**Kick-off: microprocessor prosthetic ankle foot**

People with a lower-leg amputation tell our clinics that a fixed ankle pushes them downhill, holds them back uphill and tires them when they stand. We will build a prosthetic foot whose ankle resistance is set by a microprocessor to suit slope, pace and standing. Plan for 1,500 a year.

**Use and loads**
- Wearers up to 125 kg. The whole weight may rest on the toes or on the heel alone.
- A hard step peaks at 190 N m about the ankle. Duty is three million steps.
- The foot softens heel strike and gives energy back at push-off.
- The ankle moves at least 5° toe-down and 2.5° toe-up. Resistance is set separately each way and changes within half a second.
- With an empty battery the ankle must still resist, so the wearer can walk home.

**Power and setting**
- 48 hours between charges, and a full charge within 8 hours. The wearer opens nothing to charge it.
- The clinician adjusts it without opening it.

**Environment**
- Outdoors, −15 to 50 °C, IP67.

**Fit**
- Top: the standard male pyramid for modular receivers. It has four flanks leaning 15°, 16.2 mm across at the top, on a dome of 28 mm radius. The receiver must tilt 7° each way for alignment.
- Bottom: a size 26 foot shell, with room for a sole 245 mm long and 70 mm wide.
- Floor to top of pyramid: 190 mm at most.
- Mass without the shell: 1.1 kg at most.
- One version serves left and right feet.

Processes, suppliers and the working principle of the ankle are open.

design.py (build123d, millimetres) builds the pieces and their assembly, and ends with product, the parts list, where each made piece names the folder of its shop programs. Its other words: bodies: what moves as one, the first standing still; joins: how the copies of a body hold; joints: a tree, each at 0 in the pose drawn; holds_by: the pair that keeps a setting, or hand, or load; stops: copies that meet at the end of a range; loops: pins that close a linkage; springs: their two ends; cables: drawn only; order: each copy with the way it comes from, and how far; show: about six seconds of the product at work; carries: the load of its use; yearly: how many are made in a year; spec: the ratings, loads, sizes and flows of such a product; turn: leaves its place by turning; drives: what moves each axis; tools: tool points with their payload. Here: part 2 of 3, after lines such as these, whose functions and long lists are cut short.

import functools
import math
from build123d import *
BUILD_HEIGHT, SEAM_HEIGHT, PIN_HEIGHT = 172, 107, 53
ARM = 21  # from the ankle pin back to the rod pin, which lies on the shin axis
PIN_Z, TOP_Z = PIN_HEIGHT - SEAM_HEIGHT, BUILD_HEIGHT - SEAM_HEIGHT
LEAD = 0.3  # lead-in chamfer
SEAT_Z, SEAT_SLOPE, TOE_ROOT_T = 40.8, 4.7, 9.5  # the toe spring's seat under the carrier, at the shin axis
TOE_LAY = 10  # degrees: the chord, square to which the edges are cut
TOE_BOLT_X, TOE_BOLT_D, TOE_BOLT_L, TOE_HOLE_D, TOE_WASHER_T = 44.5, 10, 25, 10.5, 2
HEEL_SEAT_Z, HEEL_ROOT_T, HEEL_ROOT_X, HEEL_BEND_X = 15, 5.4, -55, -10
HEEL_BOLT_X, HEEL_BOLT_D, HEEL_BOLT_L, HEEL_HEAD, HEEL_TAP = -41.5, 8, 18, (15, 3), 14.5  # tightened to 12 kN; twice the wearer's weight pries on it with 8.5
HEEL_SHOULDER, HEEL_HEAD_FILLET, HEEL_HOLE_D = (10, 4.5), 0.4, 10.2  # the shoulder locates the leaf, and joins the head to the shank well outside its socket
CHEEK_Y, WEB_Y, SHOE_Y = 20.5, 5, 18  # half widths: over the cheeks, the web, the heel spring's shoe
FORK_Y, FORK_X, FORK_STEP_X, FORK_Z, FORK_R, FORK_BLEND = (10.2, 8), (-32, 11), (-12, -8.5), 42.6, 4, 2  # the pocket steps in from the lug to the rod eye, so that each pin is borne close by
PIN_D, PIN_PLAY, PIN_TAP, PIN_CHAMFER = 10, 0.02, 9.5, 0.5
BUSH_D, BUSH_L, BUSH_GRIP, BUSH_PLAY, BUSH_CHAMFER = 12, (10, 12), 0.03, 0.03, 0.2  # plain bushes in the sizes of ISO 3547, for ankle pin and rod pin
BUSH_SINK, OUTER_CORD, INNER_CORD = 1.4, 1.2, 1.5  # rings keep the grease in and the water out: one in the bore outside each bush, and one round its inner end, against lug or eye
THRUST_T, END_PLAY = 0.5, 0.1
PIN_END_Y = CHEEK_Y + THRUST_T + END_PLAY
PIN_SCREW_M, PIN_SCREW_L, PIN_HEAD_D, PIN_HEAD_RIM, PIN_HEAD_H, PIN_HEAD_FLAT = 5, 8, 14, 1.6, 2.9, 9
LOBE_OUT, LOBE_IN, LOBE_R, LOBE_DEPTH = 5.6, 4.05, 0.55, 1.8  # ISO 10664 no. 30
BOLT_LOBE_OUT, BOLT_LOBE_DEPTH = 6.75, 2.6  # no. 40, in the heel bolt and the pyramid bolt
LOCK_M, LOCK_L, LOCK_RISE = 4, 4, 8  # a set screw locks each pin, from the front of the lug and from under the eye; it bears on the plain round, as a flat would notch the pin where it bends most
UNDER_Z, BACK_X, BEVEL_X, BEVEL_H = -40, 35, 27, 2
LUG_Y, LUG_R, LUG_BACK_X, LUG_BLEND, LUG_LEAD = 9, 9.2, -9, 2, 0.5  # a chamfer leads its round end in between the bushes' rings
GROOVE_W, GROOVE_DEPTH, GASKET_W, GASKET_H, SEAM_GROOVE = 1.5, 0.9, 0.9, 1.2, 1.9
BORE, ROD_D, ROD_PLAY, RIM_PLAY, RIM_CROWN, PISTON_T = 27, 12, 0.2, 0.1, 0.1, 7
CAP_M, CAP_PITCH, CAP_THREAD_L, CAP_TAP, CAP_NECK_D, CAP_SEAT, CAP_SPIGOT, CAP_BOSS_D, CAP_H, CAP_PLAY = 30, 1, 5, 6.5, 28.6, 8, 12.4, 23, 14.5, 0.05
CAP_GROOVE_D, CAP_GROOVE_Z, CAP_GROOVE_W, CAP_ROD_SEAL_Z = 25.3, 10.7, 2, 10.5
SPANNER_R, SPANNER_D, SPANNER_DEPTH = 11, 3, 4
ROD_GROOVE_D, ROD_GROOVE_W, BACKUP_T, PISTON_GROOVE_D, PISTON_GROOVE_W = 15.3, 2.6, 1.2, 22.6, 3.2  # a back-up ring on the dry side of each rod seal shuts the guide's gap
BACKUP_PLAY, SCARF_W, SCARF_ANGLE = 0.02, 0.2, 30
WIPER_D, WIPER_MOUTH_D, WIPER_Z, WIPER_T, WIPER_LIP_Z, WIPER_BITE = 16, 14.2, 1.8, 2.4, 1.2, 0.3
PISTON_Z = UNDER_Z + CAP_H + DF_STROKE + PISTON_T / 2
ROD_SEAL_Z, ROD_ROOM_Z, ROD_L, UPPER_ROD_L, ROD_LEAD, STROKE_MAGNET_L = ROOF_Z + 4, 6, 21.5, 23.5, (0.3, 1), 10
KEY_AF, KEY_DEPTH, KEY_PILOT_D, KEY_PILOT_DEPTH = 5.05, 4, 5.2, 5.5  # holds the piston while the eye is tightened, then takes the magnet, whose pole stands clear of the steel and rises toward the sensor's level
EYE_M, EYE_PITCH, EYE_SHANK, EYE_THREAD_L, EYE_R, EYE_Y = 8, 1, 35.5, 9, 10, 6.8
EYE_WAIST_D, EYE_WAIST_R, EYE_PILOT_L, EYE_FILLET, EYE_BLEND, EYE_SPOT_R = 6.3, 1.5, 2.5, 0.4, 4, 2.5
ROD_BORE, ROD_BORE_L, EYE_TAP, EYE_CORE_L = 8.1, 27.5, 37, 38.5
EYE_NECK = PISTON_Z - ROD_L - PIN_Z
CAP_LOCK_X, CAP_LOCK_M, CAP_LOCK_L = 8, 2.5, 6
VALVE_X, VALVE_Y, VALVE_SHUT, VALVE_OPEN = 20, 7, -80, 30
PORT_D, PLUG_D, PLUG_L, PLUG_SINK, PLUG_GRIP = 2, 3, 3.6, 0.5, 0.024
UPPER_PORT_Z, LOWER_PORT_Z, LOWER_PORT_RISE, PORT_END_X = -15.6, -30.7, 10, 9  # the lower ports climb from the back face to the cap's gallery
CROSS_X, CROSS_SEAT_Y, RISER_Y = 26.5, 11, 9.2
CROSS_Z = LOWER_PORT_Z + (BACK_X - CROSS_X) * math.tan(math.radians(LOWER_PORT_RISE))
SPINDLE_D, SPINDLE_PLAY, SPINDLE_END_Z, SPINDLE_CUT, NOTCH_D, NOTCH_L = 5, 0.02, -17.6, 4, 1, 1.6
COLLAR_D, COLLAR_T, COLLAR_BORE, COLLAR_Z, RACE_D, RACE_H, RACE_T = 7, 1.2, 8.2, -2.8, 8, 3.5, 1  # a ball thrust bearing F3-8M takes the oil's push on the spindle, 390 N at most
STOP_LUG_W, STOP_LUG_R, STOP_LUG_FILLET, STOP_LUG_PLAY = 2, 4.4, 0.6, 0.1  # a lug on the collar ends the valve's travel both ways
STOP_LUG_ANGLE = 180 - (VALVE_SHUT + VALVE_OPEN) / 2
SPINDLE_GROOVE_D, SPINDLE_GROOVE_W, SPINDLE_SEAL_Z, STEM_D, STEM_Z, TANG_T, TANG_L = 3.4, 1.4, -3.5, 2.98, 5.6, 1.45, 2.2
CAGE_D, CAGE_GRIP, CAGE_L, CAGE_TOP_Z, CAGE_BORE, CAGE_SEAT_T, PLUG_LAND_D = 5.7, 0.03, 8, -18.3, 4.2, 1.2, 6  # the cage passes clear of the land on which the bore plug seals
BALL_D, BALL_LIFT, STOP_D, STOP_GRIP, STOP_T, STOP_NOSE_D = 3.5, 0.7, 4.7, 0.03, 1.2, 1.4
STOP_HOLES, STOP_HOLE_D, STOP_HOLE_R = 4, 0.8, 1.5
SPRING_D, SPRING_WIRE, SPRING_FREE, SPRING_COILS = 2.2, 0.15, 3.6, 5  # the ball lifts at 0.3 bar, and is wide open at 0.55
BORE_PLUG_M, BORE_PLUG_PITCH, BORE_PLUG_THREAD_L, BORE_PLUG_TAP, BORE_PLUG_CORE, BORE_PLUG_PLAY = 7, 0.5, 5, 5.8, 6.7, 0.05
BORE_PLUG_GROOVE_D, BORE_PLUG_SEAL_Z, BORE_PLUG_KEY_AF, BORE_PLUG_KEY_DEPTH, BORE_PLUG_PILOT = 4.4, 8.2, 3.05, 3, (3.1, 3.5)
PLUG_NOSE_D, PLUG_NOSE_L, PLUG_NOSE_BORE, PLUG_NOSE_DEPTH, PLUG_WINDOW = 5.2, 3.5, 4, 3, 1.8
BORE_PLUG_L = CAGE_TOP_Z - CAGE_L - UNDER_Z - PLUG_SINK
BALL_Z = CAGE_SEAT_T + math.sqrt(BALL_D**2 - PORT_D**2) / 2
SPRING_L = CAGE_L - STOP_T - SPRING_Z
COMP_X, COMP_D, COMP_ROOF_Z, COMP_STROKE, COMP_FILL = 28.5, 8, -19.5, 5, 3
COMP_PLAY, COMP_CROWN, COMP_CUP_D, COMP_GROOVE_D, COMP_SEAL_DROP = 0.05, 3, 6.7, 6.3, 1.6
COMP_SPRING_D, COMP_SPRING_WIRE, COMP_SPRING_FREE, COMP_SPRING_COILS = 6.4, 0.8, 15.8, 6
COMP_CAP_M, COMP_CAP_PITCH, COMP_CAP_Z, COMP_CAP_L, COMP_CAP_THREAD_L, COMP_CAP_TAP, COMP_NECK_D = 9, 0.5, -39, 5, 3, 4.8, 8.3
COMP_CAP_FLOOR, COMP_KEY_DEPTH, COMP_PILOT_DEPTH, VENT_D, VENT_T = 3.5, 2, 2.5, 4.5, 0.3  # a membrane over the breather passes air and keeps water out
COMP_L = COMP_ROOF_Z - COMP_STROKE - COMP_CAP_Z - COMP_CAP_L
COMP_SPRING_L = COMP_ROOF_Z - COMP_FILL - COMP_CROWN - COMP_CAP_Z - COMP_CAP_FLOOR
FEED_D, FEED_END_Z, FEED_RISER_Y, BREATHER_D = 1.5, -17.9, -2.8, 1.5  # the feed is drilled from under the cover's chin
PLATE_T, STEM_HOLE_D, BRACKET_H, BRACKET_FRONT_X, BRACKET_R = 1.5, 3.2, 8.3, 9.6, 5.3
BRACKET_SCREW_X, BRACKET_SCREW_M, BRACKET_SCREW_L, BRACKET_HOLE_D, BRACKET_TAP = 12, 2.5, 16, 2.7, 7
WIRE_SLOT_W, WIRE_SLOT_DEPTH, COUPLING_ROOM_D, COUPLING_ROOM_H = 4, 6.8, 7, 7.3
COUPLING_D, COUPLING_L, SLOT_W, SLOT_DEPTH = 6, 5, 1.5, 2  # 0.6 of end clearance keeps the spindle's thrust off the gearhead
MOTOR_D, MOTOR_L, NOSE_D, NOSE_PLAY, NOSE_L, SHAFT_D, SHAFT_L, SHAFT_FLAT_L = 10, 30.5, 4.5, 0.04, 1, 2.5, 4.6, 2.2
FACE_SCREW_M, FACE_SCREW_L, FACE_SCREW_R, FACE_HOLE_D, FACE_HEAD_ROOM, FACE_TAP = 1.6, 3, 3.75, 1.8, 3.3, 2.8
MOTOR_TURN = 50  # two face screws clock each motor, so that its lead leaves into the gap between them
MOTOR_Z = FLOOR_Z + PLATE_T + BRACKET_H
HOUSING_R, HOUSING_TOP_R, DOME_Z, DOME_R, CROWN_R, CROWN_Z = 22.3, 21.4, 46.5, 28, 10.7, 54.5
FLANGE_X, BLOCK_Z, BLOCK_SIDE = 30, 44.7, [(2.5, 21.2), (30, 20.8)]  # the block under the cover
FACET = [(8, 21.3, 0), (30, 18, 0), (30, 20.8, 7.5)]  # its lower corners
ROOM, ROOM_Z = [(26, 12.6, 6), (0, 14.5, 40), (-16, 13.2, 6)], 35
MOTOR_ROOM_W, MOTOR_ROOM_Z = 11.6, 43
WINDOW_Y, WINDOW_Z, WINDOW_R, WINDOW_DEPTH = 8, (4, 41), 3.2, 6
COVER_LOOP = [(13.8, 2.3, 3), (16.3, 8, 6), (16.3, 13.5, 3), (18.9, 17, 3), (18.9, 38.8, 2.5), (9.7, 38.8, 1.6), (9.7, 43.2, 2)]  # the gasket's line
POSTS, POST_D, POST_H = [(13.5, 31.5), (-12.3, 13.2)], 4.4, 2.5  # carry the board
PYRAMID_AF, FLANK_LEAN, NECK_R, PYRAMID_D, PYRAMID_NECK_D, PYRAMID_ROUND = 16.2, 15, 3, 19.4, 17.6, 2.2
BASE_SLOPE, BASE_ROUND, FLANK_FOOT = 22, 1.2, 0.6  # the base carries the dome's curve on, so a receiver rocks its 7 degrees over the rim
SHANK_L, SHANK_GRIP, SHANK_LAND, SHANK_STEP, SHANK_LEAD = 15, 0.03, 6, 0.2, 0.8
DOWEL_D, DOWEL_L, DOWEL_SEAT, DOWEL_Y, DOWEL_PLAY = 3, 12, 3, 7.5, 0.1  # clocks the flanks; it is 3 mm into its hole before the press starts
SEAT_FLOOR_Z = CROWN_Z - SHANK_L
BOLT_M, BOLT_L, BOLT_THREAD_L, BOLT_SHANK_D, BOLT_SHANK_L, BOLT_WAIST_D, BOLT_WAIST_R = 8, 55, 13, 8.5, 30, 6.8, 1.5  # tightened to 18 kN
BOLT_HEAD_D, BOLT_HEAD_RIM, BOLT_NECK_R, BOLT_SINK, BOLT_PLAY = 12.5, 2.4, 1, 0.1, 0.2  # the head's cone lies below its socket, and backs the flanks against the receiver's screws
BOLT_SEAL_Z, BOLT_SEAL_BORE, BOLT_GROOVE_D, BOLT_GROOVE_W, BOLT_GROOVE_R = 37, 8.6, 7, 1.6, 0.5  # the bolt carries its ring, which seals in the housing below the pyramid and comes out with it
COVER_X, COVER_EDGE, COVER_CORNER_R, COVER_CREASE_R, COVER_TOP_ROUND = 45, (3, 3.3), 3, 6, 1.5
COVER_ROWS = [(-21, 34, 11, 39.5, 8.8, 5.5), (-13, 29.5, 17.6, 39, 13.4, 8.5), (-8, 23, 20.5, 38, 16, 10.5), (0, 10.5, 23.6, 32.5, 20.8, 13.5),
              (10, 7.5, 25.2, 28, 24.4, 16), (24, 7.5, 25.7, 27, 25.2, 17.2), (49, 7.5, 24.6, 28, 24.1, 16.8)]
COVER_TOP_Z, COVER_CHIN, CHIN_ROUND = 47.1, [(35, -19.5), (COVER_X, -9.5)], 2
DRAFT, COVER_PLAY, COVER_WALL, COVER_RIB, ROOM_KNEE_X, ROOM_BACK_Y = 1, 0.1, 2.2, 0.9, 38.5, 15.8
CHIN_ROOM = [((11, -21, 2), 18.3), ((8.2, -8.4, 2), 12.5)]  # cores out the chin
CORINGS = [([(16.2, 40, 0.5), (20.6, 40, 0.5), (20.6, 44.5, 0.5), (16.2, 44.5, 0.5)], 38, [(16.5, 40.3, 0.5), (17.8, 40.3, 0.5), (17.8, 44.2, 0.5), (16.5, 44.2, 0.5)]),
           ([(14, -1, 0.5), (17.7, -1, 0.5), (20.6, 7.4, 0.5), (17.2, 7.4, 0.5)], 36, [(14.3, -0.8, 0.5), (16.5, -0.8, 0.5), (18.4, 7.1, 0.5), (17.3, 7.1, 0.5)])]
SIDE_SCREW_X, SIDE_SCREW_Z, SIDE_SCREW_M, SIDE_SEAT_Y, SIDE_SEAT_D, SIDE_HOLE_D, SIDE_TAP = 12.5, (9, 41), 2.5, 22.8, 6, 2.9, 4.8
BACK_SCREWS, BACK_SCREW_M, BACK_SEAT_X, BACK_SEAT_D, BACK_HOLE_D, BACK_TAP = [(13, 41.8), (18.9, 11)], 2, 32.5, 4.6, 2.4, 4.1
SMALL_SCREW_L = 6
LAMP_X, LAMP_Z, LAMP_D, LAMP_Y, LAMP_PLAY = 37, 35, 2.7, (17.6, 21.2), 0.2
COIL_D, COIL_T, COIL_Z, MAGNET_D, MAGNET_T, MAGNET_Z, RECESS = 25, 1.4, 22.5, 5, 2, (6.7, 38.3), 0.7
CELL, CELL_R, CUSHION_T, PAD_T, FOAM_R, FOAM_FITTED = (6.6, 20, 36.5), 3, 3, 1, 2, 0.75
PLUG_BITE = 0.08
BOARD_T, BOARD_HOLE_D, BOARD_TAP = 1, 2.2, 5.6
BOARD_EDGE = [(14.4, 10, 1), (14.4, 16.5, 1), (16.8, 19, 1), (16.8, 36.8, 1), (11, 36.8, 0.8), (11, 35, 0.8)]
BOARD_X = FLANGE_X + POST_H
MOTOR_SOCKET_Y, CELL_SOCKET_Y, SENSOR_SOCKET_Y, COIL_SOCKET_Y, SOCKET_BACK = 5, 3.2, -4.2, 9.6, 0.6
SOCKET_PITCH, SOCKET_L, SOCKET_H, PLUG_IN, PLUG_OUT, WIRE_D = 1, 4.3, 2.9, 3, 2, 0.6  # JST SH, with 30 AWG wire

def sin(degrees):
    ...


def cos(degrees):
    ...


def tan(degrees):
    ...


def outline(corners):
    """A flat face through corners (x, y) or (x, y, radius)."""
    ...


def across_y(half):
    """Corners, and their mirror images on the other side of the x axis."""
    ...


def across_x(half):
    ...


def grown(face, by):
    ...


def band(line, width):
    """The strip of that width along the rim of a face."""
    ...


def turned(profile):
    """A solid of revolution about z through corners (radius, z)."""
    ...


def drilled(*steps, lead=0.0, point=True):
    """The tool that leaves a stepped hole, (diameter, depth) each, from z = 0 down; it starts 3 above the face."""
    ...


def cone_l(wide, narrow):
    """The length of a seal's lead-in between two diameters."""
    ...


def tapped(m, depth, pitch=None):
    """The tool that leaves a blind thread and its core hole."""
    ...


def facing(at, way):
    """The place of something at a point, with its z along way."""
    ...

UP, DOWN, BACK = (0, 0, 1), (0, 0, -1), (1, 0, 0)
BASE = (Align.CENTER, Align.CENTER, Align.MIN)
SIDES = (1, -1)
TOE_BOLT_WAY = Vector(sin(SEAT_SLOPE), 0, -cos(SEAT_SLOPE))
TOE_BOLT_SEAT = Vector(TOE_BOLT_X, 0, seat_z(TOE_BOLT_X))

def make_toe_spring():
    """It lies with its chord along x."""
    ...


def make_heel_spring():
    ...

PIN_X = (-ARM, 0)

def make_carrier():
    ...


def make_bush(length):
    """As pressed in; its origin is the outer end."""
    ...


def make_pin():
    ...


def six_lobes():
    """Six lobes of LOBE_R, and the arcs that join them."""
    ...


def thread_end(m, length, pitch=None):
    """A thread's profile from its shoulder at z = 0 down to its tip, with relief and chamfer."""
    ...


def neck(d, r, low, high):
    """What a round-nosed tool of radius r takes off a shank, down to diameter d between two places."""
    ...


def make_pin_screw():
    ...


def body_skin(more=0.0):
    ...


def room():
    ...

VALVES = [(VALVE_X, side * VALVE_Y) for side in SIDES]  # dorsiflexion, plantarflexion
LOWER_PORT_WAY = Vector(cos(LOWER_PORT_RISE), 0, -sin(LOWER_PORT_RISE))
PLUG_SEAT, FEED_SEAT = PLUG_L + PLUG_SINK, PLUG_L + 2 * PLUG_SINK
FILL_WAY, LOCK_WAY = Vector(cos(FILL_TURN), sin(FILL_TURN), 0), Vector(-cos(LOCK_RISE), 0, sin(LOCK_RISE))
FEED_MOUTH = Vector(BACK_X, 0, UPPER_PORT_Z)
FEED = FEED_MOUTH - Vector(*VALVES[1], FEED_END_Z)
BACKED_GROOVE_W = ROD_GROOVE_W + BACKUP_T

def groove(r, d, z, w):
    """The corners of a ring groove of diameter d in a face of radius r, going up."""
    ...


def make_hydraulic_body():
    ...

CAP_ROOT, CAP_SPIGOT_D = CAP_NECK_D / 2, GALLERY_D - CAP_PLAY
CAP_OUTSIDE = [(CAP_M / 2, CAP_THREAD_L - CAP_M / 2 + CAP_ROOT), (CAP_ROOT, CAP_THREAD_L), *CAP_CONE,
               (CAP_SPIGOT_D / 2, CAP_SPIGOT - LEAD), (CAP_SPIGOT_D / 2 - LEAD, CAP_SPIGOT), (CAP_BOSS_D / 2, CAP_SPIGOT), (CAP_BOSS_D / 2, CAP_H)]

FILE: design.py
def make_cylinder_cap():
    """It seats on a cone; the wiper snaps into its mouth."""
    rod, wiper = (ROD_D + ROD_PLAY) / 2, WIPER_Z + WIPER_T
    with BuildPart() as cap:
        add(turned([(WIPER_MOUTH_D / 2 + LEAD, 0), (CAP_ROOT, 0), (CAP_M / 2, CAP_M / 2 - CAP_ROOT), *CAP_OUTSIDE[:4], *groove(CAP_SPIGOT_D / 2, CAP_GROOVE_D, CAP_GROOVE_Z, CAP_GROOVE_W), *CAP_OUTSIDE[4:],
                    (rod + LEAD, CAP_H), (rod, CAP_H - LEAD), *groove(rod, ROD_GROOVE_D, CAP_ROD_SEAL_Z - BACKUP_T / 2, BACKED_GROOVE_W)[::-1],
                    (rod, wiper), (WIPER_D / 2, wiper), (WIPER_D / 2, WIPER_Z), (WIPER_MOUTH_D / 2, WIPER_Z), (WIPER_MOUTH_D / 2, LEAD)]))
        with Locations(*[facing((0, side * SPANNER_R, 0), DOWN) for side in SIDES]):
            add(drilled((SPANNER_D, SPANNER_DEPTH)), mode=Mode.SUBTRACT)
    return cap.part


def make_wiper():
    """Its origin is the cap's."""
    lip, heel, back = (ROD_D - WIPER_BITE) / 2, ROD_D / 2 + WIPER_BITE, WIPER_Z + WIPER_T
    with BuildPart() as wiper:
        add(turned([(lip, WIPER_LIP_Z), (heel, WIPER_LIP_Z), (WIPER_MOUTH_D / 2 - 0.2, WIPER_Z), (WIPER_D / 2 + 0.1, WIPER_Z), (WIPER_D / 2 + 0.1, back), (heel, back), (heel, WIPER_Z + WIPER_T / 3)]))
    return wiper.part


def make_backup_ring():
    """Its scarf lets it curl into the groove."""
    with BuildPart() as ring:
        add(make_disc(ROD_GROOVE_D, BACKUP_T, ROD_D + BACKUP_PLAY))
        with Locations((ROD_D / 2, 0, BACKUP_T / 2)):
            Box(ROD_D / 2, ROD_D / 2, SCARF_W, rotation=(SCARF_ANGLE, 0, 0), mode=Mode.SUBTRACT)
    return ring.part


def piston_half(length):
    """One rod and one land of the rim, from the rod's end; the land is crowned so that the piston can rock."""
    rim = (BORE - RIM_PLAY) / 2
    return [(ROD_D / 2 - ROD_LEAD[0], length), (ROD_D / 2, length - ROD_LEAD[1]), (ROD_D / 2, PISTON_T / 2), (rim - RIM_CROWN, PISTON_T / 2), (rim, PISTON_GROOVE_W / 2)]


def make_piston():
    upper, lower = ([(0, length), *piston_half(length), (PISTON_GROOVE_D / 2, PISTON_GROOVE_W / 2)] for length in (UPPER_ROD_L, ROD_L))
    with BuildPart() as piston:
        add(turned(upper + [(r, -z) for r, z in lower[::-1]]))
        with Locations((0, 0, UPPER_ROD_L)):
            add(drilled((KEY_PILOT_D, KEY_PILOT_DEPTH), point=False), mode=Mode.SUBTRACT)
        with BuildSketch(Plane.XY.offset(UPPER_ROD_L)):
            RegularPolygon(KEY_AF / 2, 6, major_radius=False)
        extrude(amount=-KEY_DEPTH, mode=Mode.SUBTRACT)
        with Locations(facing((0, 0, -ROD_L), DOWN)):
            add(drilled((ROD_BORE, ROD_BORE_L), (EYE_M, EYE_TAP), (EYE_M - EYE_PITCH, EYE_CORE_L), lead=EYE_FILLET, point=False), mode=Mode.SUBTRACT)
    return piston.part


EYE_TIP = EYE_NECK + EYE_SHANK
EYE_WAIST = (EYE_NECK + EYE_PILOT_L, EYE_TIP - EYE_THREAD_L)
EYE_SPOT_Z = -math.sqrt(EYE_R**2 - EYE_SPOT_R**2)
EYE_BLEND_Z = math.sqrt((EYE_R + EYE_BLEND) ** 2 - (ROD_D / 2 + EYE_BLEND) ** 2)
EYE_BLEND_FOOT = tuple(v * EYE_R / (EYE_R + EYE_BLEND) for v in (ROD_D / 2 + EYE_BLEND, EYE_BLEND_Z))  # where the neck's blend meets the ball


def make_rod_eye():
    with BuildPart() as eye:
        with BuildSketch(Plane.XZ):
            with BuildLine():
                ThreePointArc((EYE_SPOT_R, EYE_SPOT_Z), (EYE_R, 0), EYE_BLEND_FOOT)
                RadiusArc(EYE_BLEND_FOOT, (ROD_D / 2, EYE_BLEND_Z), EYE_BLEND)
                Polyline((ROD_D / 2, EYE_BLEND_Z), (0, EYE_BLEND_Z), (0, EYE_SPOT_Z), (EYE_SPOT_R, EYE_SPOT_Z))
            make_face()
        revolve()
        add(turned([(0, 0), (ROD_D / 2, 0), (ROD_D / 2, EYE_NECK), (EYE_M / 2, EYE_NECK, EYE_FILLET), *[(r, EYE_NECK - z) for r, z in thread_end(EYE_M, EYE_SHANK, EYE_PITCH)[3:]]]))
        add(neck(EYE_WAIST_D, EYE_WAIST_R, *EYE_WAIST), mode=Mode.SUBTRACT)
        with Locations(*[(0, side * (EYE_Y + EYE_R / 2), 0) for side in SIDES]):
            Box(3 * EYE_R, EYE_R, 3 * EYE_R, mode=Mode.SUBTRACT)
        with Locations(*[facing((0, side * EYE_Y, 0), (0, side, 0)) for side in SIDES]):
            add(drilled((PIN_D, EYE_Y + 1), lead=LEAD, point=False), mode=Mode.SUBTRACT)
        with Locations(facing((0, 0, -EYE_R), DOWN)):
            add(drilled((LOCK_M, EYE_R)), mode=Mode.SUBTRACT)
    return eye.part


def collar():
    """A valve spindle's collar, with its stop lug."""
    with BuildSketch() as plan:
        Circle(COLLAR_D / 2)
        with Locations(Rot(0, 0, STOP_LUG_ANGLE)):
            SlotCenterPoint((STOP_LUG_R / 2, 0), (STOP_LUG_R, 0), STOP_LUG_W)
        fillet([v for v in plan.vertices() if abs(Vector(v).length - COLLAR_D / 2) < 0.01 and v.X < 0], STOP_LUG_FILLET)
    return plan.sketch.face()


def make_valve_spindle():
    """Its origin is the collar's underside. Half of its end is cut away: turned, the other half covers the upper port.

    A notch runs out round that half, and meters the last 0.4 mm2 over 37 degrees.
    """
    r, end, tip = (SPINDLE_D - SPINDLE_PLAY) / 2, SPINDLE_END_Z - COLLAR_Z, STEM_Z - COLLAR_Z
    with BuildPart() as spindle:
        add(turned([(0, end), (r - LEAD, end), (r, end + LEAD), *groove(r, SPINDLE_GROOVE_D, SPINDLE_SEAL_Z, SPINDLE_GROOVE_W), (r, 0), (STEM_D / 2, 0), (STEM_D / 2, tip - LEAD), (STEM_D / 2 - LEAD, tip), (0, tip)]))
        extrude(collar(), COLLAR_T, dir=UP)
        with Locations((0, SPINDLE_D / 2, end)):
            Box(2 * SPINDLE_D, SPINDLE_D, 2 * SPINDLE_CUT, mode=Mode.SUBTRACT)
        with Locations(facing((-SPINDLE_D / 2, 0, UPPER_PORT_Z - COLLAR_Z), (0, 1, 0))):
            Cylinder(NOTCH_D / 2, 2 * NOTCH_L, mode=Mode.SUBTRACT)
        with Locations(*[(0, side * (TANG_T + STEM_D) / 2, tip) for side in SIDES]):
            Box(2 * STEM_D, STEM_D, 2 * TANG_L, mode=Mode.SUBTRACT)
    return spindle.part


CAGE_OUTSIDE = [((CAGE_D + CAGE_GRIP) / 2 - less, z) for less, z in ((0.15, 0), (0, 0.6), (0, CAGE_L - 0.6), (0.15, CAGE_L))]


def make_check_cage():
    """Oil enters by the seat at z = 0 and lifts the ball."""
    with BuildPart() as cage:
        add(turned([(PORT_D / 2, 0), *CAGE_OUTSIDE, (STOP_D / 2, CAGE_L), (STOP_D / 2, CAGE_L - STOP_T),
                    (CAGE_BORE / 2, CAGE_L - STOP_T), (CAGE_BORE / 2, CAGE_SEAT_T), (PORT_D / 2, CAGE_SEAT_T)]))
    return cage.part


STOP_NOSE_L = CAGE_L - STOP_T - BALL_Z - BALL_D / 2 - BALL_LIFT
STOP_OUTSIDE = [(STOP_NOSE_D / 2, STOP_T + STOP_NOSE_L), (STOP_NOSE_D / 2, STOP_T), (STOP_D / 2 - 0.15, STOP_T), ((STOP_D + STOP_GRIP) / 2, STOP_T - LEAD), ((STOP_D + STOP_GRIP) / 2, 0)]


def make_ball_stop():
    with BuildPart() as stop:
        add(turned([(0, STOP_T + STOP_NOSE_L), *STOP_OUTSIDE, (0, 0)]))
        with PolarLocations(STOP_HOLE_R, STOP_HOLES):
            Hole(STOP_HOLE_D / 2)
    return stop.part


def bore_plug_outside():
    """The plug's nose, land and thread, from the nose down."""
    land, nose, crest = (PLUG_LAND_D - BORE_PLUG_PLAY) / 2, BORE_PLUG_L - PLUG_NOSE_L, BORE_PLUG_M / 2
    return [(PLUG_NOSE_D / 2, BORE_PLUG_L), (PLUG_NOSE_D / 2, nose), (land, nose - LEAD), (land, BORE_PLUG_THREAD_L + crest - land), (crest, BORE_PLUG_THREAD_L), (crest, LEAD), (crest - LEAD, 0)]


def key_socket(depth, pilot_depth, point=True):
    """The broached hexagon in the underside of a plug, and its pilot."""
    with BuildPart() as socket:
        with Locations(facing((0, 0, 0), DOWN)):
            add(drilled((BORE_PLUG_PILOT[0], pilot_depth), point=point))
        with BuildSketch():
            RegularPolygon(BORE_PLUG_KEY_AF / 2, 6, major_radius=False)
        extrude(amount=depth)
    return socket.part


def make_bore_plug():
    """It shuts a bypass, and its hollow nose holds the check cage against the oil; the windows meet the lower port."""
    outside = bore_plug_outside()
    with BuildPart() as plug:
        add(turned([(0, BORE_PLUG_L), *outside[:3], *groove(outside[2][0], BORE_PLUG_GROOVE_D, BORE_PLUG_SEAL_Z, SPINDLE_GROOVE_W)[::-1], *outside[3:], (0, 0)]))
        with Locations((0, 0, BORE_PLUG_L)):
            add(drilled((PLUG_NOSE_BORE, PLUG_NOSE_DEPTH), point=False), mode=Mode.SUBTRACT)
        with Locations(facing((0, 0, BORE_PLUG_L - PLUG_WINDOW), BACK)):
            Cylinder(PORT_D / 2, PLUG_LAND_D, mode=Mode.SUBTRACT)
        add(key_socket(BORE_PLUG_KEY_DEPTH, BORE_PLUG_PILOT[1]), mode=Mode.SUBTRACT)
    return plug.part


def make_check_spring():
    with BuildPart() as spring:
        Cylinder(SPRING_D / 2, SPRING_L, align=BASE)
        Hole(SPRING_D / 2 - SPRING_WIRE)
    return spring.part


COMP_R = (COMP_D - COMP_PLAY) / 2
COMP_CAP_OUTSIDE = [(COMP_D / 2, COMP_CAP_L), (COMP_NECK_D / 2, COMP_CAP_L - cone_l(COMP_NECK_D, COMP_D)),
                    (COMP_NECK_D / 2, COMP_CAP_THREAD_L), (COMP_CAP_M / 2, COMP_CAP_THREAD_L - (COMP_CAP_M - COMP_NECK_D) / 2), (COMP_CAP_M / 2, LEAD), (COMP_CAP_M / 2 - LEAD, 0)]


def make_compensator_piston():
    """Its origin is the crown, which faces the oil; the skirt takes the spring."""
    with BuildPart() as piston:
        add(turned([(0, -COMP_L), (COMP_R, -COMP_L), *groove(COMP_R, COMP_GROOVE_D, -COMP_SEAL_DROP, SPINDLE_GROOVE_W), (COMP_R, -LEAD), (COMP_R - LEAD, 0), (0, 0)]))
        with Locations(facing((0, 0, -COMP_L), DOWN)):
            add(drilled((COMP_CUP_D, COMP_L - COMP_CROWN), point=False), mode=Mode.SUBTRACT)
    return piston.part


def make_compensator_cap():
    """It seats on the bore's lead-in, sealed by its thread lock. Its cup takes the spring and the vent, and its rim ends the stroke."""
    with BuildPart() as cap:
        add(turned([(0, COMP_CAP_FLOOR), (COMP_CUP_D / 2, COMP_CAP_FLOOR), (COMP_CUP_D / 2, COMP_CAP_L), *COMP_CAP_OUTSIDE, (0, 0)]))
        add(key_socket(COMP_KEY_DEPTH, COMP_PILOT_DEPTH, point=False), mode=Mode.SUBTRACT)
        Hole(BREATHER_D / 2)
    return cap.part


def make_compensator_spring():
    with BuildPart() as spring:
        Cylinder(COMP_SPRING_D / 2, COMP_SPRING_L, align=BASE)
        Hole(COMP_SPRING_D / 2 - COMP_SPRING_WIRE)
    return spring.part


# ================================================================ Valve drives
def bracket_plan():
    return outline(across_y([(VALVE_X + BRACKET_R, VALVE_Y + BRACKET_R, BRACKET_R), (BRACKET_FRONT_X, VALVE_Y + BRACKET_R, 2.5)]))


BRACKET_SCREWS = [(BRACKET_SCREW_X, y) for _, y in VALVES]
FACE_SCREWS = [(x + way * FACE_SCREW_R * cos(MOTOR_TURN), y - side * way * FACE_SCREW_R * sin(MOTOR_TURN)) for (x, y), side in zip(VALVES, SIDES) for way in SIDES]


def make_valve_plate():
    with BuildPart() as plate:
        extrude(bracket_plan(), PLATE_T)
        with Locations(*VALVES):
            Hole(STEM_HOLE_D / 2)
        with Locations(*BRACKET_SCREWS):
            Hole(BRACKET_HOLE_D / 2)
    return plate.part


def make_motor_bracket():
    with BuildPart() as bracket:
        extrude(bracket_plan(), BRACKET_H)
        with Locations(*VALVES):
            Hole(NOSE_D / 2)
            Cylinder(COUPLING_ROOM_D / 2, COUPLING_ROOM_H, align=BASE, mode=Mode.SUBTRACT)
        with Locations(*FACE_SCREWS):
            Hole(FACE_HOLE_D / 2)
            Cylinder(FACE_HEAD_ROOM / 2, COUPLING_ROOM_H, align=BASE, mode=Mode.SUBTRACT)
        with Locations(*BRACKET_SCREWS):
            Hole(BRACKET_HOLE_D / 2)
        with Locations((VALVE_X, 0, BRACKET_H - WIRE_SLOT_DEPTH)):
            Box(2 * VALVE_X, WIRE_SLOT_W, BRACKET_H, align=BASE, mode=Mode.SUBTRACT)
    return bracket.part


def make_coupling():
    """Two slots at right angles: it slides on both tangs, so motor and spindle needn't be in line."""
    with BuildPart() as coupling:
        Cylinder(COUPLING_D / 2, COUPLING_L, align=BASE)
        chamfer(coupling.edges().filter_by(GeomType.CIRCLE), LEAD)
        Box(2 * COUPLING_D, SLOT_W, 2 * SLOT_DEPTH, mode=Mode.SUBTRACT)
        with Locations((0, 0, COUPLING_L)):
            Box(SLOT_W, 2 * COUPLING_D, 2 * SLOT_DEPTH, mode=Mode.SUBTRACT)
    return coupling.part


def make_gearmotor():
    """Gearhead, motor and encoder, from the mounting face up. Its lead leaves toward +x."""
    r, nose = MOTOR_D / 2, (NOSE_D - NOSE_PLAY) / 2
    with BuildPart() as motor:
        add(turned([(SHAFT_D / 2 + 0.02, 2), (SHAFT_D / 2 + 0.02, -NOSE_L), (nose, -NOSE_L), (nose, 0), (r, 0), *groove(r, MOTOR_D - 0.6, 14, 0.6), *groove(r, MOTOR_D - 0.6, 26, 0.6),
                    (r, MOTOR_L), (0, MOTOR_L), (0, 2)]))
        with Locations(*[(way * FACE_SCREW_R, 0) for way in SIDES]):
            Cylinder(FACE_SCREW_M / 2, FACE_TAP, align=BASE, mode=Mode.SUBTRACT)
    return motor.part


def make_motor_shaft():
    with BuildPart() as shaft:
        add(turned([(0, 2), (SHAFT_D / 2, 2), (SHAFT_D / 2, -SHAFT_L), (0, -SHAFT_L)]))
        with Locations(*[(side * (TANG_T + SHAFT_D) / 2, 0, -SHAFT_L) for side in SIDES]):
            Box(SHAFT_D, 2 * SHAFT_D, 2 * SHAFT_FLAT_L, mode=Mode.SUBTRACT)
    return shaft.part


# ================================================================ Upper housing, pyramid and cover
FLANGE = Plane.YZ.offset(FLANGE_X)
BACK_SCREW_PLACES = [(side * y, z) for y, z in BACK_SCREWS for side in SIDES]
SIDE_SCREW_PLACES = [(side, z) for z in SIDE_SCREW_Z for side in SIDES]


def block_y(x):
    (x0, y0), (x1, y1) = BLOCK_SIDE
    return y0 + (y1 - y0) * (x - x0) / (x1 - x0)


def facet(side):
    """The plane of a lower corner of the block, facing out."""
    a, b, c = (Vector(x, side * y, z) for x, y, z in FACET)
    return Plane(a, x_dir=b - a, z_dir=(c - a).cross(b - a) * side)


def motor_room():
    with BuildSketch() as plan, Locations((VALVE_X, 0)):
        SlotCenterToCenter(2 * VALVE_Y, MOTOR_ROOM_W, 90)
    return plan.sketch.face()


def window():
    return outline(across_x([(WINDOW_Y, z, WINDOW_R) for z in WINDOW_Z]))


def cover_loop():
    return outline(across_x(COVER_LOOP))


def dome():
    """The face that the receiver rocks on, as (radius, z)."""
    return RadiusArc((HOUSING_TOP_R, DOME_Z), (CROWN_R, CROWN_Z), -DOME_R, mode=Mode.PRIVATE).edge()


def make_upper_housing():
    with BuildPart() as housing:
        with BuildSketch(Plane.XZ):
            with BuildLine():
                Polyline((CROWN_R, CROWN_Z), (0, CROWN_Z), (0, 0), (HOUSING_R, 0), (HOUSING_TOP_R, DOME_Z))
                add(dome())
            make_face()
        revolve()
        extrude(outline(across_y(BLOCK_SIDE)), BLOCK_Z)
        for side in SIDES:
            split(bisect_by=facet(side), keep=Keep.BOTTOM)
        # Inside: the room for cell and motors, open to the back
        extrude(room(), ROOM_Z, mode=Mode.SUBTRACT)
        extrude(motor_room(), MOTOR_ROOM_Z, mode=Mode.SUBTRACT)
        extrude(FLANGE * window(), -WINDOW_DEPTH, mode=Mode.SUBTRACT)
        # The pyramid's seat in two steps, with the bore for the bolt's ring and the dowel in its floor
        add(turned([(0, CROWN_Z + 1), (CROWN_R + LEAD + 1, CROWN_Z + 1), (CROWN_R + LEAD, CROWN_Z), (CROWN_R, CROWN_Z - LEAD), (CROWN_R, SEAT_FLOOR_Z + SHANK_LAND),
                    (CROWN_R - SHANK_STEP, SEAT_FLOOR_Z + SHANK_LAND - SHANK_STEP), (CROWN_R - SHANK_STEP, SEAT_FLOOR_Z), (0, SEAT_FLOOR_Z)]), mode=Mode.SUBTRACT)
        with Locations((0, 0, SEAT_FLOOR_Z)):
            add(drilled((BOLT_SEAL_BORE, CROWN_Z), lead=LEAD, point=False), mode=Mode.SUBTRACT)
        with Locations((0, DOWEL_Y, SEAT_FLOOR_Z)):
            add(drilled((DOWEL_D, DOWEL_SEAT + 0.5), lead=LEAD, point=False), mode=Mode.SUBTRACT)
        # The cover's gasket and screws, and the board's posts
        extrude(FLANGE * band(cover_loop(), GROOVE_W), GROOVE_DEPTH, dir=(-1, 0, 0), mode=Mode.SUBTRACT)
        with Locations(*[facing((FLANGE_X, y, z), BACK) for y, z in BACK_SCREW_PLACES]):
            add(tapped(BACK_SCREW_M, BACK_TAP), mode=Mode.SUBTRACT)
        with Locations(*[facing((SIDE_SCREW_X, side * block_y(SIDE_SCREW_X), z), (0, side, 0)) for side, z in SIDE_SCREW_PLACES]):
            add(tapped(SIDE_SCREW_M, SIDE_TAP), mode=Mode.SUBTRACT)
        with Locations(*[facing((FLANGE_X, y, z), BACK) for y, z in POSTS]):
            Cylinder(POST_D / 2, POST_H, align=BASE)
        with Locations(*[facing((BOARD_X, y, z), BACK) for y, z in POSTS]):
            add(tapped(BACK_SCREW_M, BOARD_TAP), mode=Mode.SUBTRACT)
    return housing.part


PYRAMID_H, SHANK_R = TOP_Z - CROWN_Z, CROWN_R + SHANK_GRIP / 2
BASE_T = (SHANK_R - PYRAMID_NECK_D / 2) * tan(BASE_SLOPE)
NECK_Z = FLANK_FOOT + NECK_R  # the centre of the round that each flank runs into
NECK_X = PYRAMID_AF / 2 - (PYRAMID_H - NECK_Z) * tan(FLANK_LEAN) + NECK_R / cos(FLANK_LEAN)
PYRAMID_BLANK = [(PYRAMID_D / 2, PYRAMID_H, PYRAMID_ROUND), (PYRAMID_D / 2, PYRAMID_H - 4), (PYRAMID_NECK_D / 2, NECK_Z - 1), (PYRAMID_NECK_D / 2, BASE_T, BASE_ROUND),
                 (SHANK_R, 0)]
SHANK = [(SHANK_R, SHANK_LEAD - SHANK_LAND), (SHANK_R - SHANK_STEP, -SHANK_LAND), (SHANK_R - SHANK_STEP, SHANK_LEAD - SHANK_L), (SHANK_R - 2 * SHANK_STEP, -SHANK_L)]
BOLT_HOLE_D, BOLT_SEAT_D, DOWEL_HOLE_L = BOLT_SHANK_D + BOLT_PLAY, BOLT_HEAD_D + BOLT_PLAY, DOWEL_L - DOWEL_SEAT + 1

BOLT_CONE_Z = PYRAMID_H - BOLT_SINK - BOLT_HEAD_RIM - BOLT_HEAD_D / 2  # the tip of the head's cone


def make_pyramid():
    """Its origin is on the axis, level with the rim of its base."""
    with BuildPart() as pyramid:
        add(turned([(0, PYRAMID_H), *PYRAMID_BLANK, *SHANK, (0, -SHANK_L)]))
        scoop = outline([(PYRAMID_AF / 2 + tan(FLANK_LEAN), PYRAMID_H + 1), (PYRAMID_AF / 2 - (PYRAMID_H - FLANK_FOOT) * tan(FLANK_LEAN), FLANK_FOOT, NECK_R),
                         (2 * CROWN_R, FLANK_FOOT), (2 * CROWN_R, PYRAMID_H + 1)])
        for k in range(4):
            extrude(Rot(0, 0, 90 * k) * (Plane.XZ * scoop), 2 * CROWN_R, both=True, mode=Mode.SUBTRACT)
        add(turned([(0, TOP_Z), (BOLT_SEAT_D / 2, TOP_Z), (BOLT_SEAT_D / 2, BOLT_CONE_Z + BOLT_SEAT_D / 2), (BOLT_HOLE_D / 2, BOLT_CONE_Z + BOLT_HOLE_D / 2), (BOLT_HOLE_D / 2, -TOP_Z), (0, -TOP_Z)]), mode=Mode.SUBTRACT)
        with Locations(facing((0, DOWEL_Y, -SHANK_L), DOWN)):
            add(drilled((DOWEL_D + DOWEL_PLAY, DOWEL_HOLE_L), lead=LEAD), mode=Mode.SUBTRACT)
    return pyramid.part


BOLT_GROOVE_Z = BOLT_SEAL_Z - TOP_Z + BOLT_SINK
BOLT_GROOVE, BOLT_WAIST = (BOLT_GROOVE_Z - BOLT_GROOVE_W / 2, BOLT_GROOVE_Z + BOLT_GROOVE_W / 2), (BOLT_THREAD_L - BOLT_L, -BOLT_SHANK_L)
BOLT_OUTSIDE = [*thread_end(BOLT_M, BOLT_L)[4:2:-1], (BOLT_M / 2, BOLT_WAIST[0] + BOLT_WAIST_R), (BOLT_SHANK_D / 2, BOLT_WAIST[1] - BOLT_WAIST_R),
                (BOLT_SHANK_D / 2, (BOLT_SHANK_D - BOLT_HEAD_D) / 2 - BOLT_HEAD_RIM, BOLT_NECK_R), (BOLT_HEAD_D / 2, -BOLT_HEAD_RIM), (BOLT_HEAD_D / 2, -LEAD), (BOLT_HEAD_D / 2 - LEAD, 0)]


def bolt_socket():
    return six_lobes().scale(BOLT_LOBE_OUT / LOBE_OUT, about=(0, 0, 0))


def make_pyramid_bolt():
    """It ties pyramid, upper housing and hydraulic body together. The origin is the top of its head."""
    with BuildPart() as bolt:
        add(turned([(0, -BOLT_L), *BOLT_OUTSIDE, (0, 0)]))
        add(neck(BOLT_WAIST_D, BOLT_WAIST_R, *BOLT_WAIST), mode=Mode.SUBTRACT)
        add(neck(BOLT_GROOVE_D, BOLT_GROOVE_R, *BOLT_GROOVE), mode=Mode.SUBTRACT)
        extrude(bolt_socket(), BOLT_LOBE_DEPTH, dir=DOWN, mode=Mode.SUBTRACT)
    return bolt.part


def evenly(rows, count):
    """Rows at even steps of their first size, on curves that pass through the given ones and never overshoot them."""
    rates = [[(v - u) / (b[0] - a[0]) for u, v in zip(a, b)] for a, b in zip(rows, rows[1:])]
    slopes = [rates[0], *([2 * p * q / (p + q) if p * q > 0 else 0 for p, q in zip(a, b)] for a, b in zip(rates, rates[1:])), rates[-1]]
    out = []
    for i in range(count):
        z = rows[0][0] + (rows[-1][0] - rows[0][0]) * i / (count - 1)
        k = max(k for k in range(len(rates)) if rows[k][0] <= z)
        h = rows[k + 1][0] - rows[k][0]
        t = (z - rows[k][0]) / h
        out.append([(1 + 2 * t) * (1 - t) ** 2 * a + t * (1 - t) ** 2 * h * p + t * t * (3 - 2 * t) * b + t * t * (t - 1) * h * q for a, b, p, q in zip(rows[k], rows[k + 1], slopes[k], slopes[k + 1])])
    return out


COVER_SECTIONS = evenly(COVER_ROWS, 18)


@functools.cache
def cover_skin():
    with BuildPart() as skin:
        loft([Pos(0, 0, z) * outline(across_y([(x - COVER_EDGE[0], y - COVER_EDGE[1]), (x, y), (crease_x, crease_y, COVER_CREASE_R), (COVER_X, back_y, COVER_CORNER_R)]))
              for z, x, y, crease_x, crease_y, back_y in COVER_SECTIONS])
        split(bisect_by=Plane((0, 0, COVER_TOP_Z), z_dir=(sin(DRAFT), 0, cos(DRAFT))), keep=Keep.BOTTOM)
        top = skin.faces().sort_by(Axis.Z)[-1]
        fillet([e for e in top.edges() if e.center().X > COVER_ROWS[-1][1] + 1], COVER_TOP_ROUND)
        (x0, z0), (x1, z1) = COVER_CHIN
        chin = Plane((x0, 0, z0), z_dir=(z1 - z0, 0, x0 - x1))
        split(bisect_by=chin, keep=Keep.BOTTOM)
        fillet([e for e in skin.faces().filter_by(chin)[0].edges() if e.center().X > x0], CHIN_ROUND)
    return skin.part


@functools.cache
def cover_hollow():
    """What the cover's inside leaves free: the housing, the body, the sealed room and the chin's pocket. All open toward the front."""
    back = COVER_X - COVER_WALL
    with BuildPart() as below:
        add(Pos(LEAD, 0, 1.5) * body_skin(LEAD + COVER_PLAY))
        loft([Plane.YZ.offset(x) * outline(across_x([foot, (head, 1.5)])) for x, (foot, head) in zip((FLANGE_X - 1, back), CHIN_ROOM)], ruled=True)
        for plane in (Plane((back, 0, LEAD), z_dir=(sin(DRAFT), 0, cos(DRAFT))), Plane((1, 0, 0), z_dir=(-1, 0, 0))):
            split(bisect_by=plane, keep=Keep.BOTTOM)
    with BuildPart() as hollow:
        extrude(Pos(0, 0, COVER_ROWS[0][0]) * outline(across_y([(x, block_y(x) + COVER_PLAY) for x in (0, FLANGE_X)])), TOP_Z - COVER_ROWS[0][0])
        for plane in (*[facet(side).offset(COVER_PLAY) for side in SIDES], Plane((FLANGE_X, 0, BLOCK_Z + COVER_PLAY), z_dir=(sin(DRAFT), 0, cos(DRAFT)))):
            split(bisect_by=plane, keep=Keep.BOTTOM)
        add(turned([(0, 0), (HOUSING_R + 2 * COVER_PLAY, 0), (HOUSING_TOP_R + 2 * COVER_PLAY, CROWN_Z), (0, CROWN_Z)]))
        add(below.part)
        mouth = grown(cover_loop(), -COVER_RIB)
        sealed = extrude(Plane.YZ.offset(FLANGE_X - 1) * mouth, back - FLANGE_X + 1, taper=DRAFT, mode=Mode.PRIVATE)
        wide = COVER_LOOP[3][0] - COVER_RIB
        add(sealed & Solid.extrude(outline(across_y([(0, wide + 1), (ROOM_KNEE_X - 2, wide + 1), (back + 2, ROOM_BACK_Y - 1)])), (0, 0, CROWN_Z)))
        for mouth, x, floor in CORINGS:
            for side in SIDES:
                loft([Plane.YZ.offset(at) * outline([(side * y, z, r) for y, z, r in corners]) for at, corners in ((FLANGE_X - 1, mouth), (x, floor))], ruled=True)
        with Locations(facing((back, 0, COIL_Z), BACK)):
            Cylinder(COIL_D / 2 + 0.2, 2 * RECESS)
        with Locations(*[facing((back, 0, z), BACK) for z in MAGNET_Z]):
            Cylinder(MAGNET_D / 2 + 0.1, 2 * RECESS)
    return hollow.part


def cover_back_holes():
    """The wells of the four screws behind."""
    well = turned([(0, FLANGE_X - 1), (BACK_HOLE_D / 2, FLANGE_X - 1), (BACK_HOLE_D / 2, BACK_SEAT_X), (BACK_SEAT_D / 2, BACK_SEAT_X),
                   (BACK_SEAT_D / 2 + (COVER_X + 1 - BACK_SEAT_X) * tan(DRAFT), COVER_X + 1), (0, COVER_X + 1)])
    return [facing((0, y, z), BACK) * well for y, z in BACK_SCREW_PLACES]


def cover_side_holes(side, reach=30):
    """The two screws' seats and the lamp's hole on one side."""
    seat = turned([(0, HOUSING_R - 2), (SIDE_HOLE_D / 2, HOUSING_R - 2), (SIDE_HOLE_D / 2, SIDE_SEAT_Y), (SIDE_SEAT_D / 2, SIDE_SEAT_Y), (SIDE_SEAT_D / 2 + (reach - SIDE_SEAT_Y) * tan(DRAFT), reach), (0, reach)])
    lamp = turned([(0, LAMP_Y[0] - 1), (LAMP_D / 2, LAMP_Y[0] - 1), (LAMP_D / 2, reach), (0, reach)])
    return [facing((SIDE_SCREW_X, 0, z), (0, side, 0)) * seat for z in SIDE_SCREW_Z] + [facing((LAMP_X, 0, LAMP_Z), (0, side, 0)) * lamp]


def make_rear_cover():
    with BuildPart() as cover:
        add(cover_skin())
        add(cover_hollow(), mode=Mode.SUBTRACT)
        add(cover_back_holes(), mode=Mode.SUBTRACT)
        for side in SIDES:
            add(cover_side_holes(side), mode=Mode.SUBTRACT)
    return cover.part


def make_seam_gasket():
    with BuildPart() as gasket:
        extrude(band(grown(room(), SEAM_GROOVE), GASKET_W), GASKET_H, dir=UP)
    return gasket.part


def make_cover_gasket():
    with BuildPart() as gasket:
        extrude(band(cover_loop(), GASKET_W), GASKET_H, dir=UP)
    return gasket.part


# ================================================================ Electronics
def make_control_board():
    with BuildPart() as board:
        extrude(outline(across_x(BOARD_EDGE)), BOARD_T)
        with Locations(*POSTS):
            Hole(BOARD_HOLE_D / 2)
    return board.part


def make_cell():
    with BuildPart() as cell:
        with BuildSketch():
            RectangleRounded(CELL[0], CELL[1], CELL_R)
        extrude(amount=CELL[2])
    return cell.part


CUSHION, PAD = (CELL[0], CELL[1] - 2), (CELL[2] - 1, CELL[1] - 5)


def make_foam(size, thickness):
    with BuildPart() as foam:
        with BuildSketch():
            RectangleRounded(*size, FOAM_R)
        extrude(amount=thickness)
    return foam.part


def make_cell_cushion():
    return make_foam(CUSHION, CUSHION_T)


def make_cell_pad():
    return make_foam(PAD, PAD_T)


def make_socket(ways):
    """JST SH, side entry: its mouth at y = 0 looks along +y. The keyways lie off centre."""
    with BuildPart() as socket:
        Box(ways + 2, SOCKET_L, SOCKET_H, align=(Align.CENTER, Align.MAX, Align.MIN))
        extrude(Plane.XZ * plug_section(ways), PLUG_IN, mode=Mode.SUBTRACT)
    return socket.part


def plug_section(ways, grip=0.0):
    half = (ways + grip) / 2
    return outline(across_x([(half + 0.2, 0.5), (half + 0.2, 1.6), (half + 0.6, 1.6), (half + 0.6, 2.4)]))


def make_lead_plug(ways):
    with BuildPart() as plug:
        extrude(Plane.XZ * plug_section(ways, PLUG_BITE), PLUG_IN)
        with Locations((0, 0, 0.1)):
            Box(ways + 2, PLUG_OUT, SOCKET_H - 0.2, align=(Align.CENTER, Align.MIN, Align.MIN))
    return plug.part


def make_coil():
    """The winding on its ferrite disc, which faces the board."""
    with BuildPart() as coil:
        add(turned([(0, 0), (COIL_D / 2, 0), (COIL_D / 2, 0.5), (COIL_D / 2 - 0.5, 0.5), (COIL_D / 2 - 0.5, COIL_T), (5, COIL_T), (5, 0.5), (0, 0.5)]))
    return coil.part


def make_light_pipe():
    with BuildPart() as pipe:
        Cylinder((LAMP_D - LAMP_PLAY) / 2, LAMP_Y[1] - LAMP_Y[0], align=BASE)
        fillet(pipe.edges().sort_by(Axis.Z)[-1], 1)
    return pipe.part


# ================================================================ Standard parts
def make_disc(d, h, bore=0):
    with BuildPart() as disc:
        Cylinder(d / 2, h, align=BASE)
        if bore:
            Hole(bore / 2)
    return disc.part


def make_o_ring(bore, cord):
    with BuildPart() as ring:
        Torus((bore + cord) / 2, cord / 2)
    return ring.part


def make_ball():
    with BuildPart() as ball:
        Sphere(BALL_D / 2)
    return ball.part


def make_screw(m, length, head_d, head_h, key, button=False):
    """The origin is under the head."""
    crown = [(head_d / 2, 0.15 * head_h), (0.42 * head_d, 0.6 * head_h), (0.25 * head_d, head_h)] if button else [(head_d / 2, 0.9 * head_h), (head_d / 2 - 0.1 * head_h, head_h)]
    with BuildPart() as screw:
        add(turned([(0, -length), (0.4 * m, -length), (m / 2, 0.1 * m - length), (m / 2, 0), (head_d / 2, 0), *crown, (0, head_h)]))
        with BuildSketch(Plane.XY.offset(head_h)):
            RegularPolygon(key / 2, 6, major_radius=False)
        extrude(amount=-0.6 * head_h, mode=Mode.SUBTRACT)
    return screw.part


def make_heel_bolt():
    """The origin is under the head."""
    m, length, (head_d, head_h), (shoulder_d, shoulder_l) = HEEL_BOLT_D, HEEL_BOLT_L, HEEL_HEAD, HEEL_SHOULDER
    with BuildPart() as bolt:
        add(turned([(0, -length), (0.4 * m, -length), (m / 2, 0.1 * m - length), (m / 2, -shoulder_l, HEEL_HEAD_FILLET), (shoulder_d / 2, -shoulder_l), (shoulder_d / 2, 0, HEEL_HEAD_FILLET),
                    (head_d / 2, 0), (head_d / 2, head_h, head_h / 2), (0, head_h)]))
        extrude(Pos(0, 0, head_h) * bolt_socket(), BOLT_LOBE_DEPTH, dir=DOWN, mode=Mode.SUBTRACT)
    return bolt.part


def make_dowel():
    with BuildPart() as dowel:
        add(make_disc(DOWEL_D, DOWEL_L))
        chamfer(dowel.edges().filter_by(GeomType.CIRCLE), LEAD)
    return dowel.part


def make_set_screw(m, length):
    with BuildPart() as screw:
        add(turned([(0, 0), (m / 2, 0), (m / 2, 0.12 * m - length), (0.38 * m, -length), (0, -length)]))
        with BuildSketch():
            RegularPolygon(m / 4, 6, major_radius=False)
        extrude(amount=-0.4 * length, mode=Mode.SUBTRACT)
    return screw.part


def make_expander(d, length):
    """A sleeve that a ball has spread into its bore; its closed end stands on z = 0."""
    with BuildPart() as plug:
        add(turned([(0, 0), (0.4 * d, 0), ((d + PLUG_GRIP) / 2, 0.2 * d), ((d + PLUG_GRIP) / 2, length), (0.35 * d, length), (0.35 * d, length - 0.3 * d), (0.2 * d, length - 0.1 * d), (0, length - 0.05 * d)]))
    return plug.part


# ================================================================ Places
SHIN = Pos(0, 0, SEAM_HEIGHT)
PISTON = SHIN * Pos(0, 0, PISTON_Z)
CAP = SHIN * Pos(0, 0, UNDER_Z)
BOARD = SHIN * Plane.YZ.offset(BOARD_X).location
COVER_BACK_X = COVER_X - COVER_WALL + RECESS
SPINDLES = [SHIN * Pos(x, y, COLLAR_Z) for x, y in VALVES]
MOTORS = [SHIN * Pos(x, y, MOTOR_Z) for x, y in VALVES]
COMPENSATOR, COMP_CAP = SHIN * Pos(COMP_X, 0, COMP_ROOF_Z - COMP_FILL), SHIN * Pos(COMP_X, 0, COMP_CAP_Z)
CAGES = [SHIN * facing((*VALVES[0], CAGE_TOP_Z - CAGE_L), UP), SHIN * facing((*VALVES[1], CAGE_TOP_Z), DOWN)]  # they face opposite ways
BORE_PLUGS = [SHIN * Pos(x, y, UNDER_Z + PLUG_SINK) for x, y in VALVES]
PORT_PLUGS = [*[(Vector(BACK_X, y, z) - Vector(way) * PLUG_SEAT, way) for z, way in ((UPPER_PORT_Z, BACK), (LOWER_PORT_Z, LOWER_PORT_WAY)) for _, y in VALVES],
              *[((CROSS_X, side * CROSS_SEAT_Y, CROSS_Z), (0, side, 0)) for side in SIDES], ((CROSS_X, RISER_Y, UNDER_Z + PLUG_L + LEAD), DOWN), (FEED_MOUTH - FEED.normalized() * FEED_SEAT, FEED)]
PIN_ENDS = [(x, side) for x in PIN_X for side in SIDES]
LOCKS = [Pos(x, 0, PIN_HEIGHT) * facing(Vector(way) * ((PIN_D - PIN_PLAY) / 2 + LOCK_L), way) for x, way in zip(PIN_X, (LOCK_WAY, DOWN))]
TOE_WASHER = facing(TOE_BOLT_SEAT + TOE_BOLT_WAY * TOE_ROOT_T, TOE_BOLT_WAY)
CAP_LOCK_Y = math.sqrt(CAP_ROOT**2 - (CAP_LOCK_X - 0.38 * CAP_LOCK_M) ** 2) + CAP_LOCK_L
BOARD_TOP, BOARD_FOOT = BOARD_EDGE[-1][1] - SOCKET_BACK, BOARD_EDGE[0][1] + SOCKET_BACK  # the sockets' mouths
MOTOR_SOCKETS = [BOARD * Pos(side * MOTOR_SOCKET_Y, BOARD_TOP, BOARD_T) for side in SIDES]
CELL_SOCKET, SENSOR_SOCKET, COIL_SOCKET = (BOARD * Pos(y, BOARD_FOOT, BOARD_T) * Rot(0, 0, 180) for y in (CELL_SOCKET_Y, SENSOR_SOCKET_Y, COIL_SOCKET_Y))

if __name__ == "__main__":
    bush, rod_bush, outer_seal, inner_seal = make_bush(BUSH_L[0]), make_bush(BUSH_L[1]), make_o_ring(PIN_D, OUTER_CORD), make_o_ring(BUSH_D, INNER_CORD)
    pin, pin_screw, spindle, coupling = make_pin(), make_pin_screw(), make_valve_spindle(), make_coupling()
    cage, ball, ball_stop, check_spring = make_check_cage(), make_ball(), make_ball_stop(), make_check_spring()
    gearmotor, motor_shaft, light_pipe, cell_pad, cell_cushion = make_gearmotor(), make_motor_shaft(), make_light_pipe(), make_cell_pad(), make_cell_cushion()
    thrust_washer, pad_magnet, backup_ring = make_disc(PIN_HEAD_D, THRUST_T, PIN_D + 0.2), make_disc(MAGNET_D, MAGNET_T), make_backup_ring()
    thrust_bearing, thrust_race = make_disc(RACE_D, RACE_T, STEM_HOLE_D), make_disc(RACE_D - 0.2, RACE_H - RACE_T, STEM_D + SPINDLE_PLAY)
    rod_seal, spindle_seal, plug_seal, plug, bore_plug = make_o_ring(ROD_D, 2), make_o_ring(3.2, 1), make_o_ring(4.2, 1), make_expander(PLUG_D, PLUG_L), make_bore_plug()
    pin_lock, bracket_screw, face_screw = make_set_screw(LOCK_M, LOCK_L), make_screw(BRACKET_SCREW_M, BRACKET_SCREW_L, 4.5, 2.5, 2), make_screw(FACE_SCREW_M, FACE_SCREW_L, 3, 1.6, 1.5)
    side_screw, small_screw = make_screw(SIDE_SCREW_M, SMALL_SCREW_L, 4.7, 1.4, 1.5, button=True), make_screw(BACK_SCREW_M, SMALL_SCREW_L, 3.8, 2, 1.5)
    socket_6, plug_6 = make_socket(6), make_lead_plug(6)
    assembly = Compound(children=[
        Location() * make_carrier(),  # Carrier-1
        Rot(0, -TOE_LAY, 0) * make_toe_spring(),  # Toe spring-1
        Location() * make_heel_spring(),  # Heel spring-1
        TOE_WASHER * make_disc(20, TOE_WASHER_T, TOE_HOLE_D),  # Toe washer-1
        TOE_WASHER * Pos(0, 0, TOE_WASHER_T) * make_screw(TOE_BOLT_D, TOE_BOLT_L, 16, 6.5, 8),  # Toe bolt-1
        facing((HEEL_BOLT_X, 0, HEEL_SEAT_Z - HEEL_ROOT_T), DOWN) * make_heel_bolt(),  # Heel bolt-1
        *[facing((-ARM, side * (CHEEK_Y - BUSH_SINK), PIN_HEIGHT), (0, side, 0)) * bush for side in SIDES],  # Bush
        *[facing((0, side * (CHEEK_Y - BUSH_SINK), PIN_HEIGHT), (0, side, 0)) * rod_bush for side in SIDES],  # Rod bush
        *[facing((x, side * (wall + face) / 2, PIN_HEIGHT), (0, side, 0)) * inner_seal for x, wall, face in zip(PIN_X, FORK_Y, (LUG_Y, EYE_Y)) for side in SIDES],  # Inner pin seal
        *[facing((x, side * (CHEEK_Y - BUSH_SINK + OUTER_CORD / 2), PIN_HEIGHT), (0, side, 0)) * outer_seal for x, side in PIN_ENDS],  # Outer pin seal
        *[Pos(x, 0, PIN_HEIGHT) * Rot(-90, 0, 0) * pin for x in PIN_X],  # Pin
        *[facing((x, side * CHEEK_Y, PIN_HEIGHT), (0, side, 0)) * thrust_washer for x, side in PIN_ENDS],  # Thrust washer
        *[facing((x, side * PIN_END_Y, PIN_HEIGHT), (0, side, 0)) * pin_screw for x, side in PIN_ENDS],  # Pin screw
        *[place * pin_lock for place in LOCKS],  # Pin set screw
        SHIN * make_hydraulic_body(),  # Hydraulic body-1
        PISTON * make_piston(),  # Piston-1
        PISTON * make_o_ring(22.5, 2.5),  # Piston seal-1
        PISTON * Pos(0, 0, UPPER_ROD_L - KEY_PILOT_DEPTH) * make_disc(MAGNET_D, STROKE_MAGNET_L),  # Stroke magnet-1
        Pos(0, 0, PIN_HEIGHT) * make_rod_eye(),  # Rod eye-1
        CAP * make_cylinder_cap(),  # Cylinder cap-1
        CAP * Pos(0, 0, CAP_GROOVE_Z) * make_o_ring(25, 1.5),  # Cap seal-1
        *[place * rod_seal for place in (SHIN * Pos(0, 0, ROD_SEAL_Z), CAP * Pos(0, 0, CAP_ROD_SEAL_Z))],  # Rod seal
        *[place * backup_ring for place in (SHIN * Pos(0, 0, ROD_SEAL_Z + ROD_GROOVE_W / 2), CAP * Pos(0, 0, CAP_ROD_SEAL_Z - ROD_GROOVE_W / 2 - BACKUP_T))],  # Back-up ring
        CAP * make_wiper(),  # Rod wiper-1
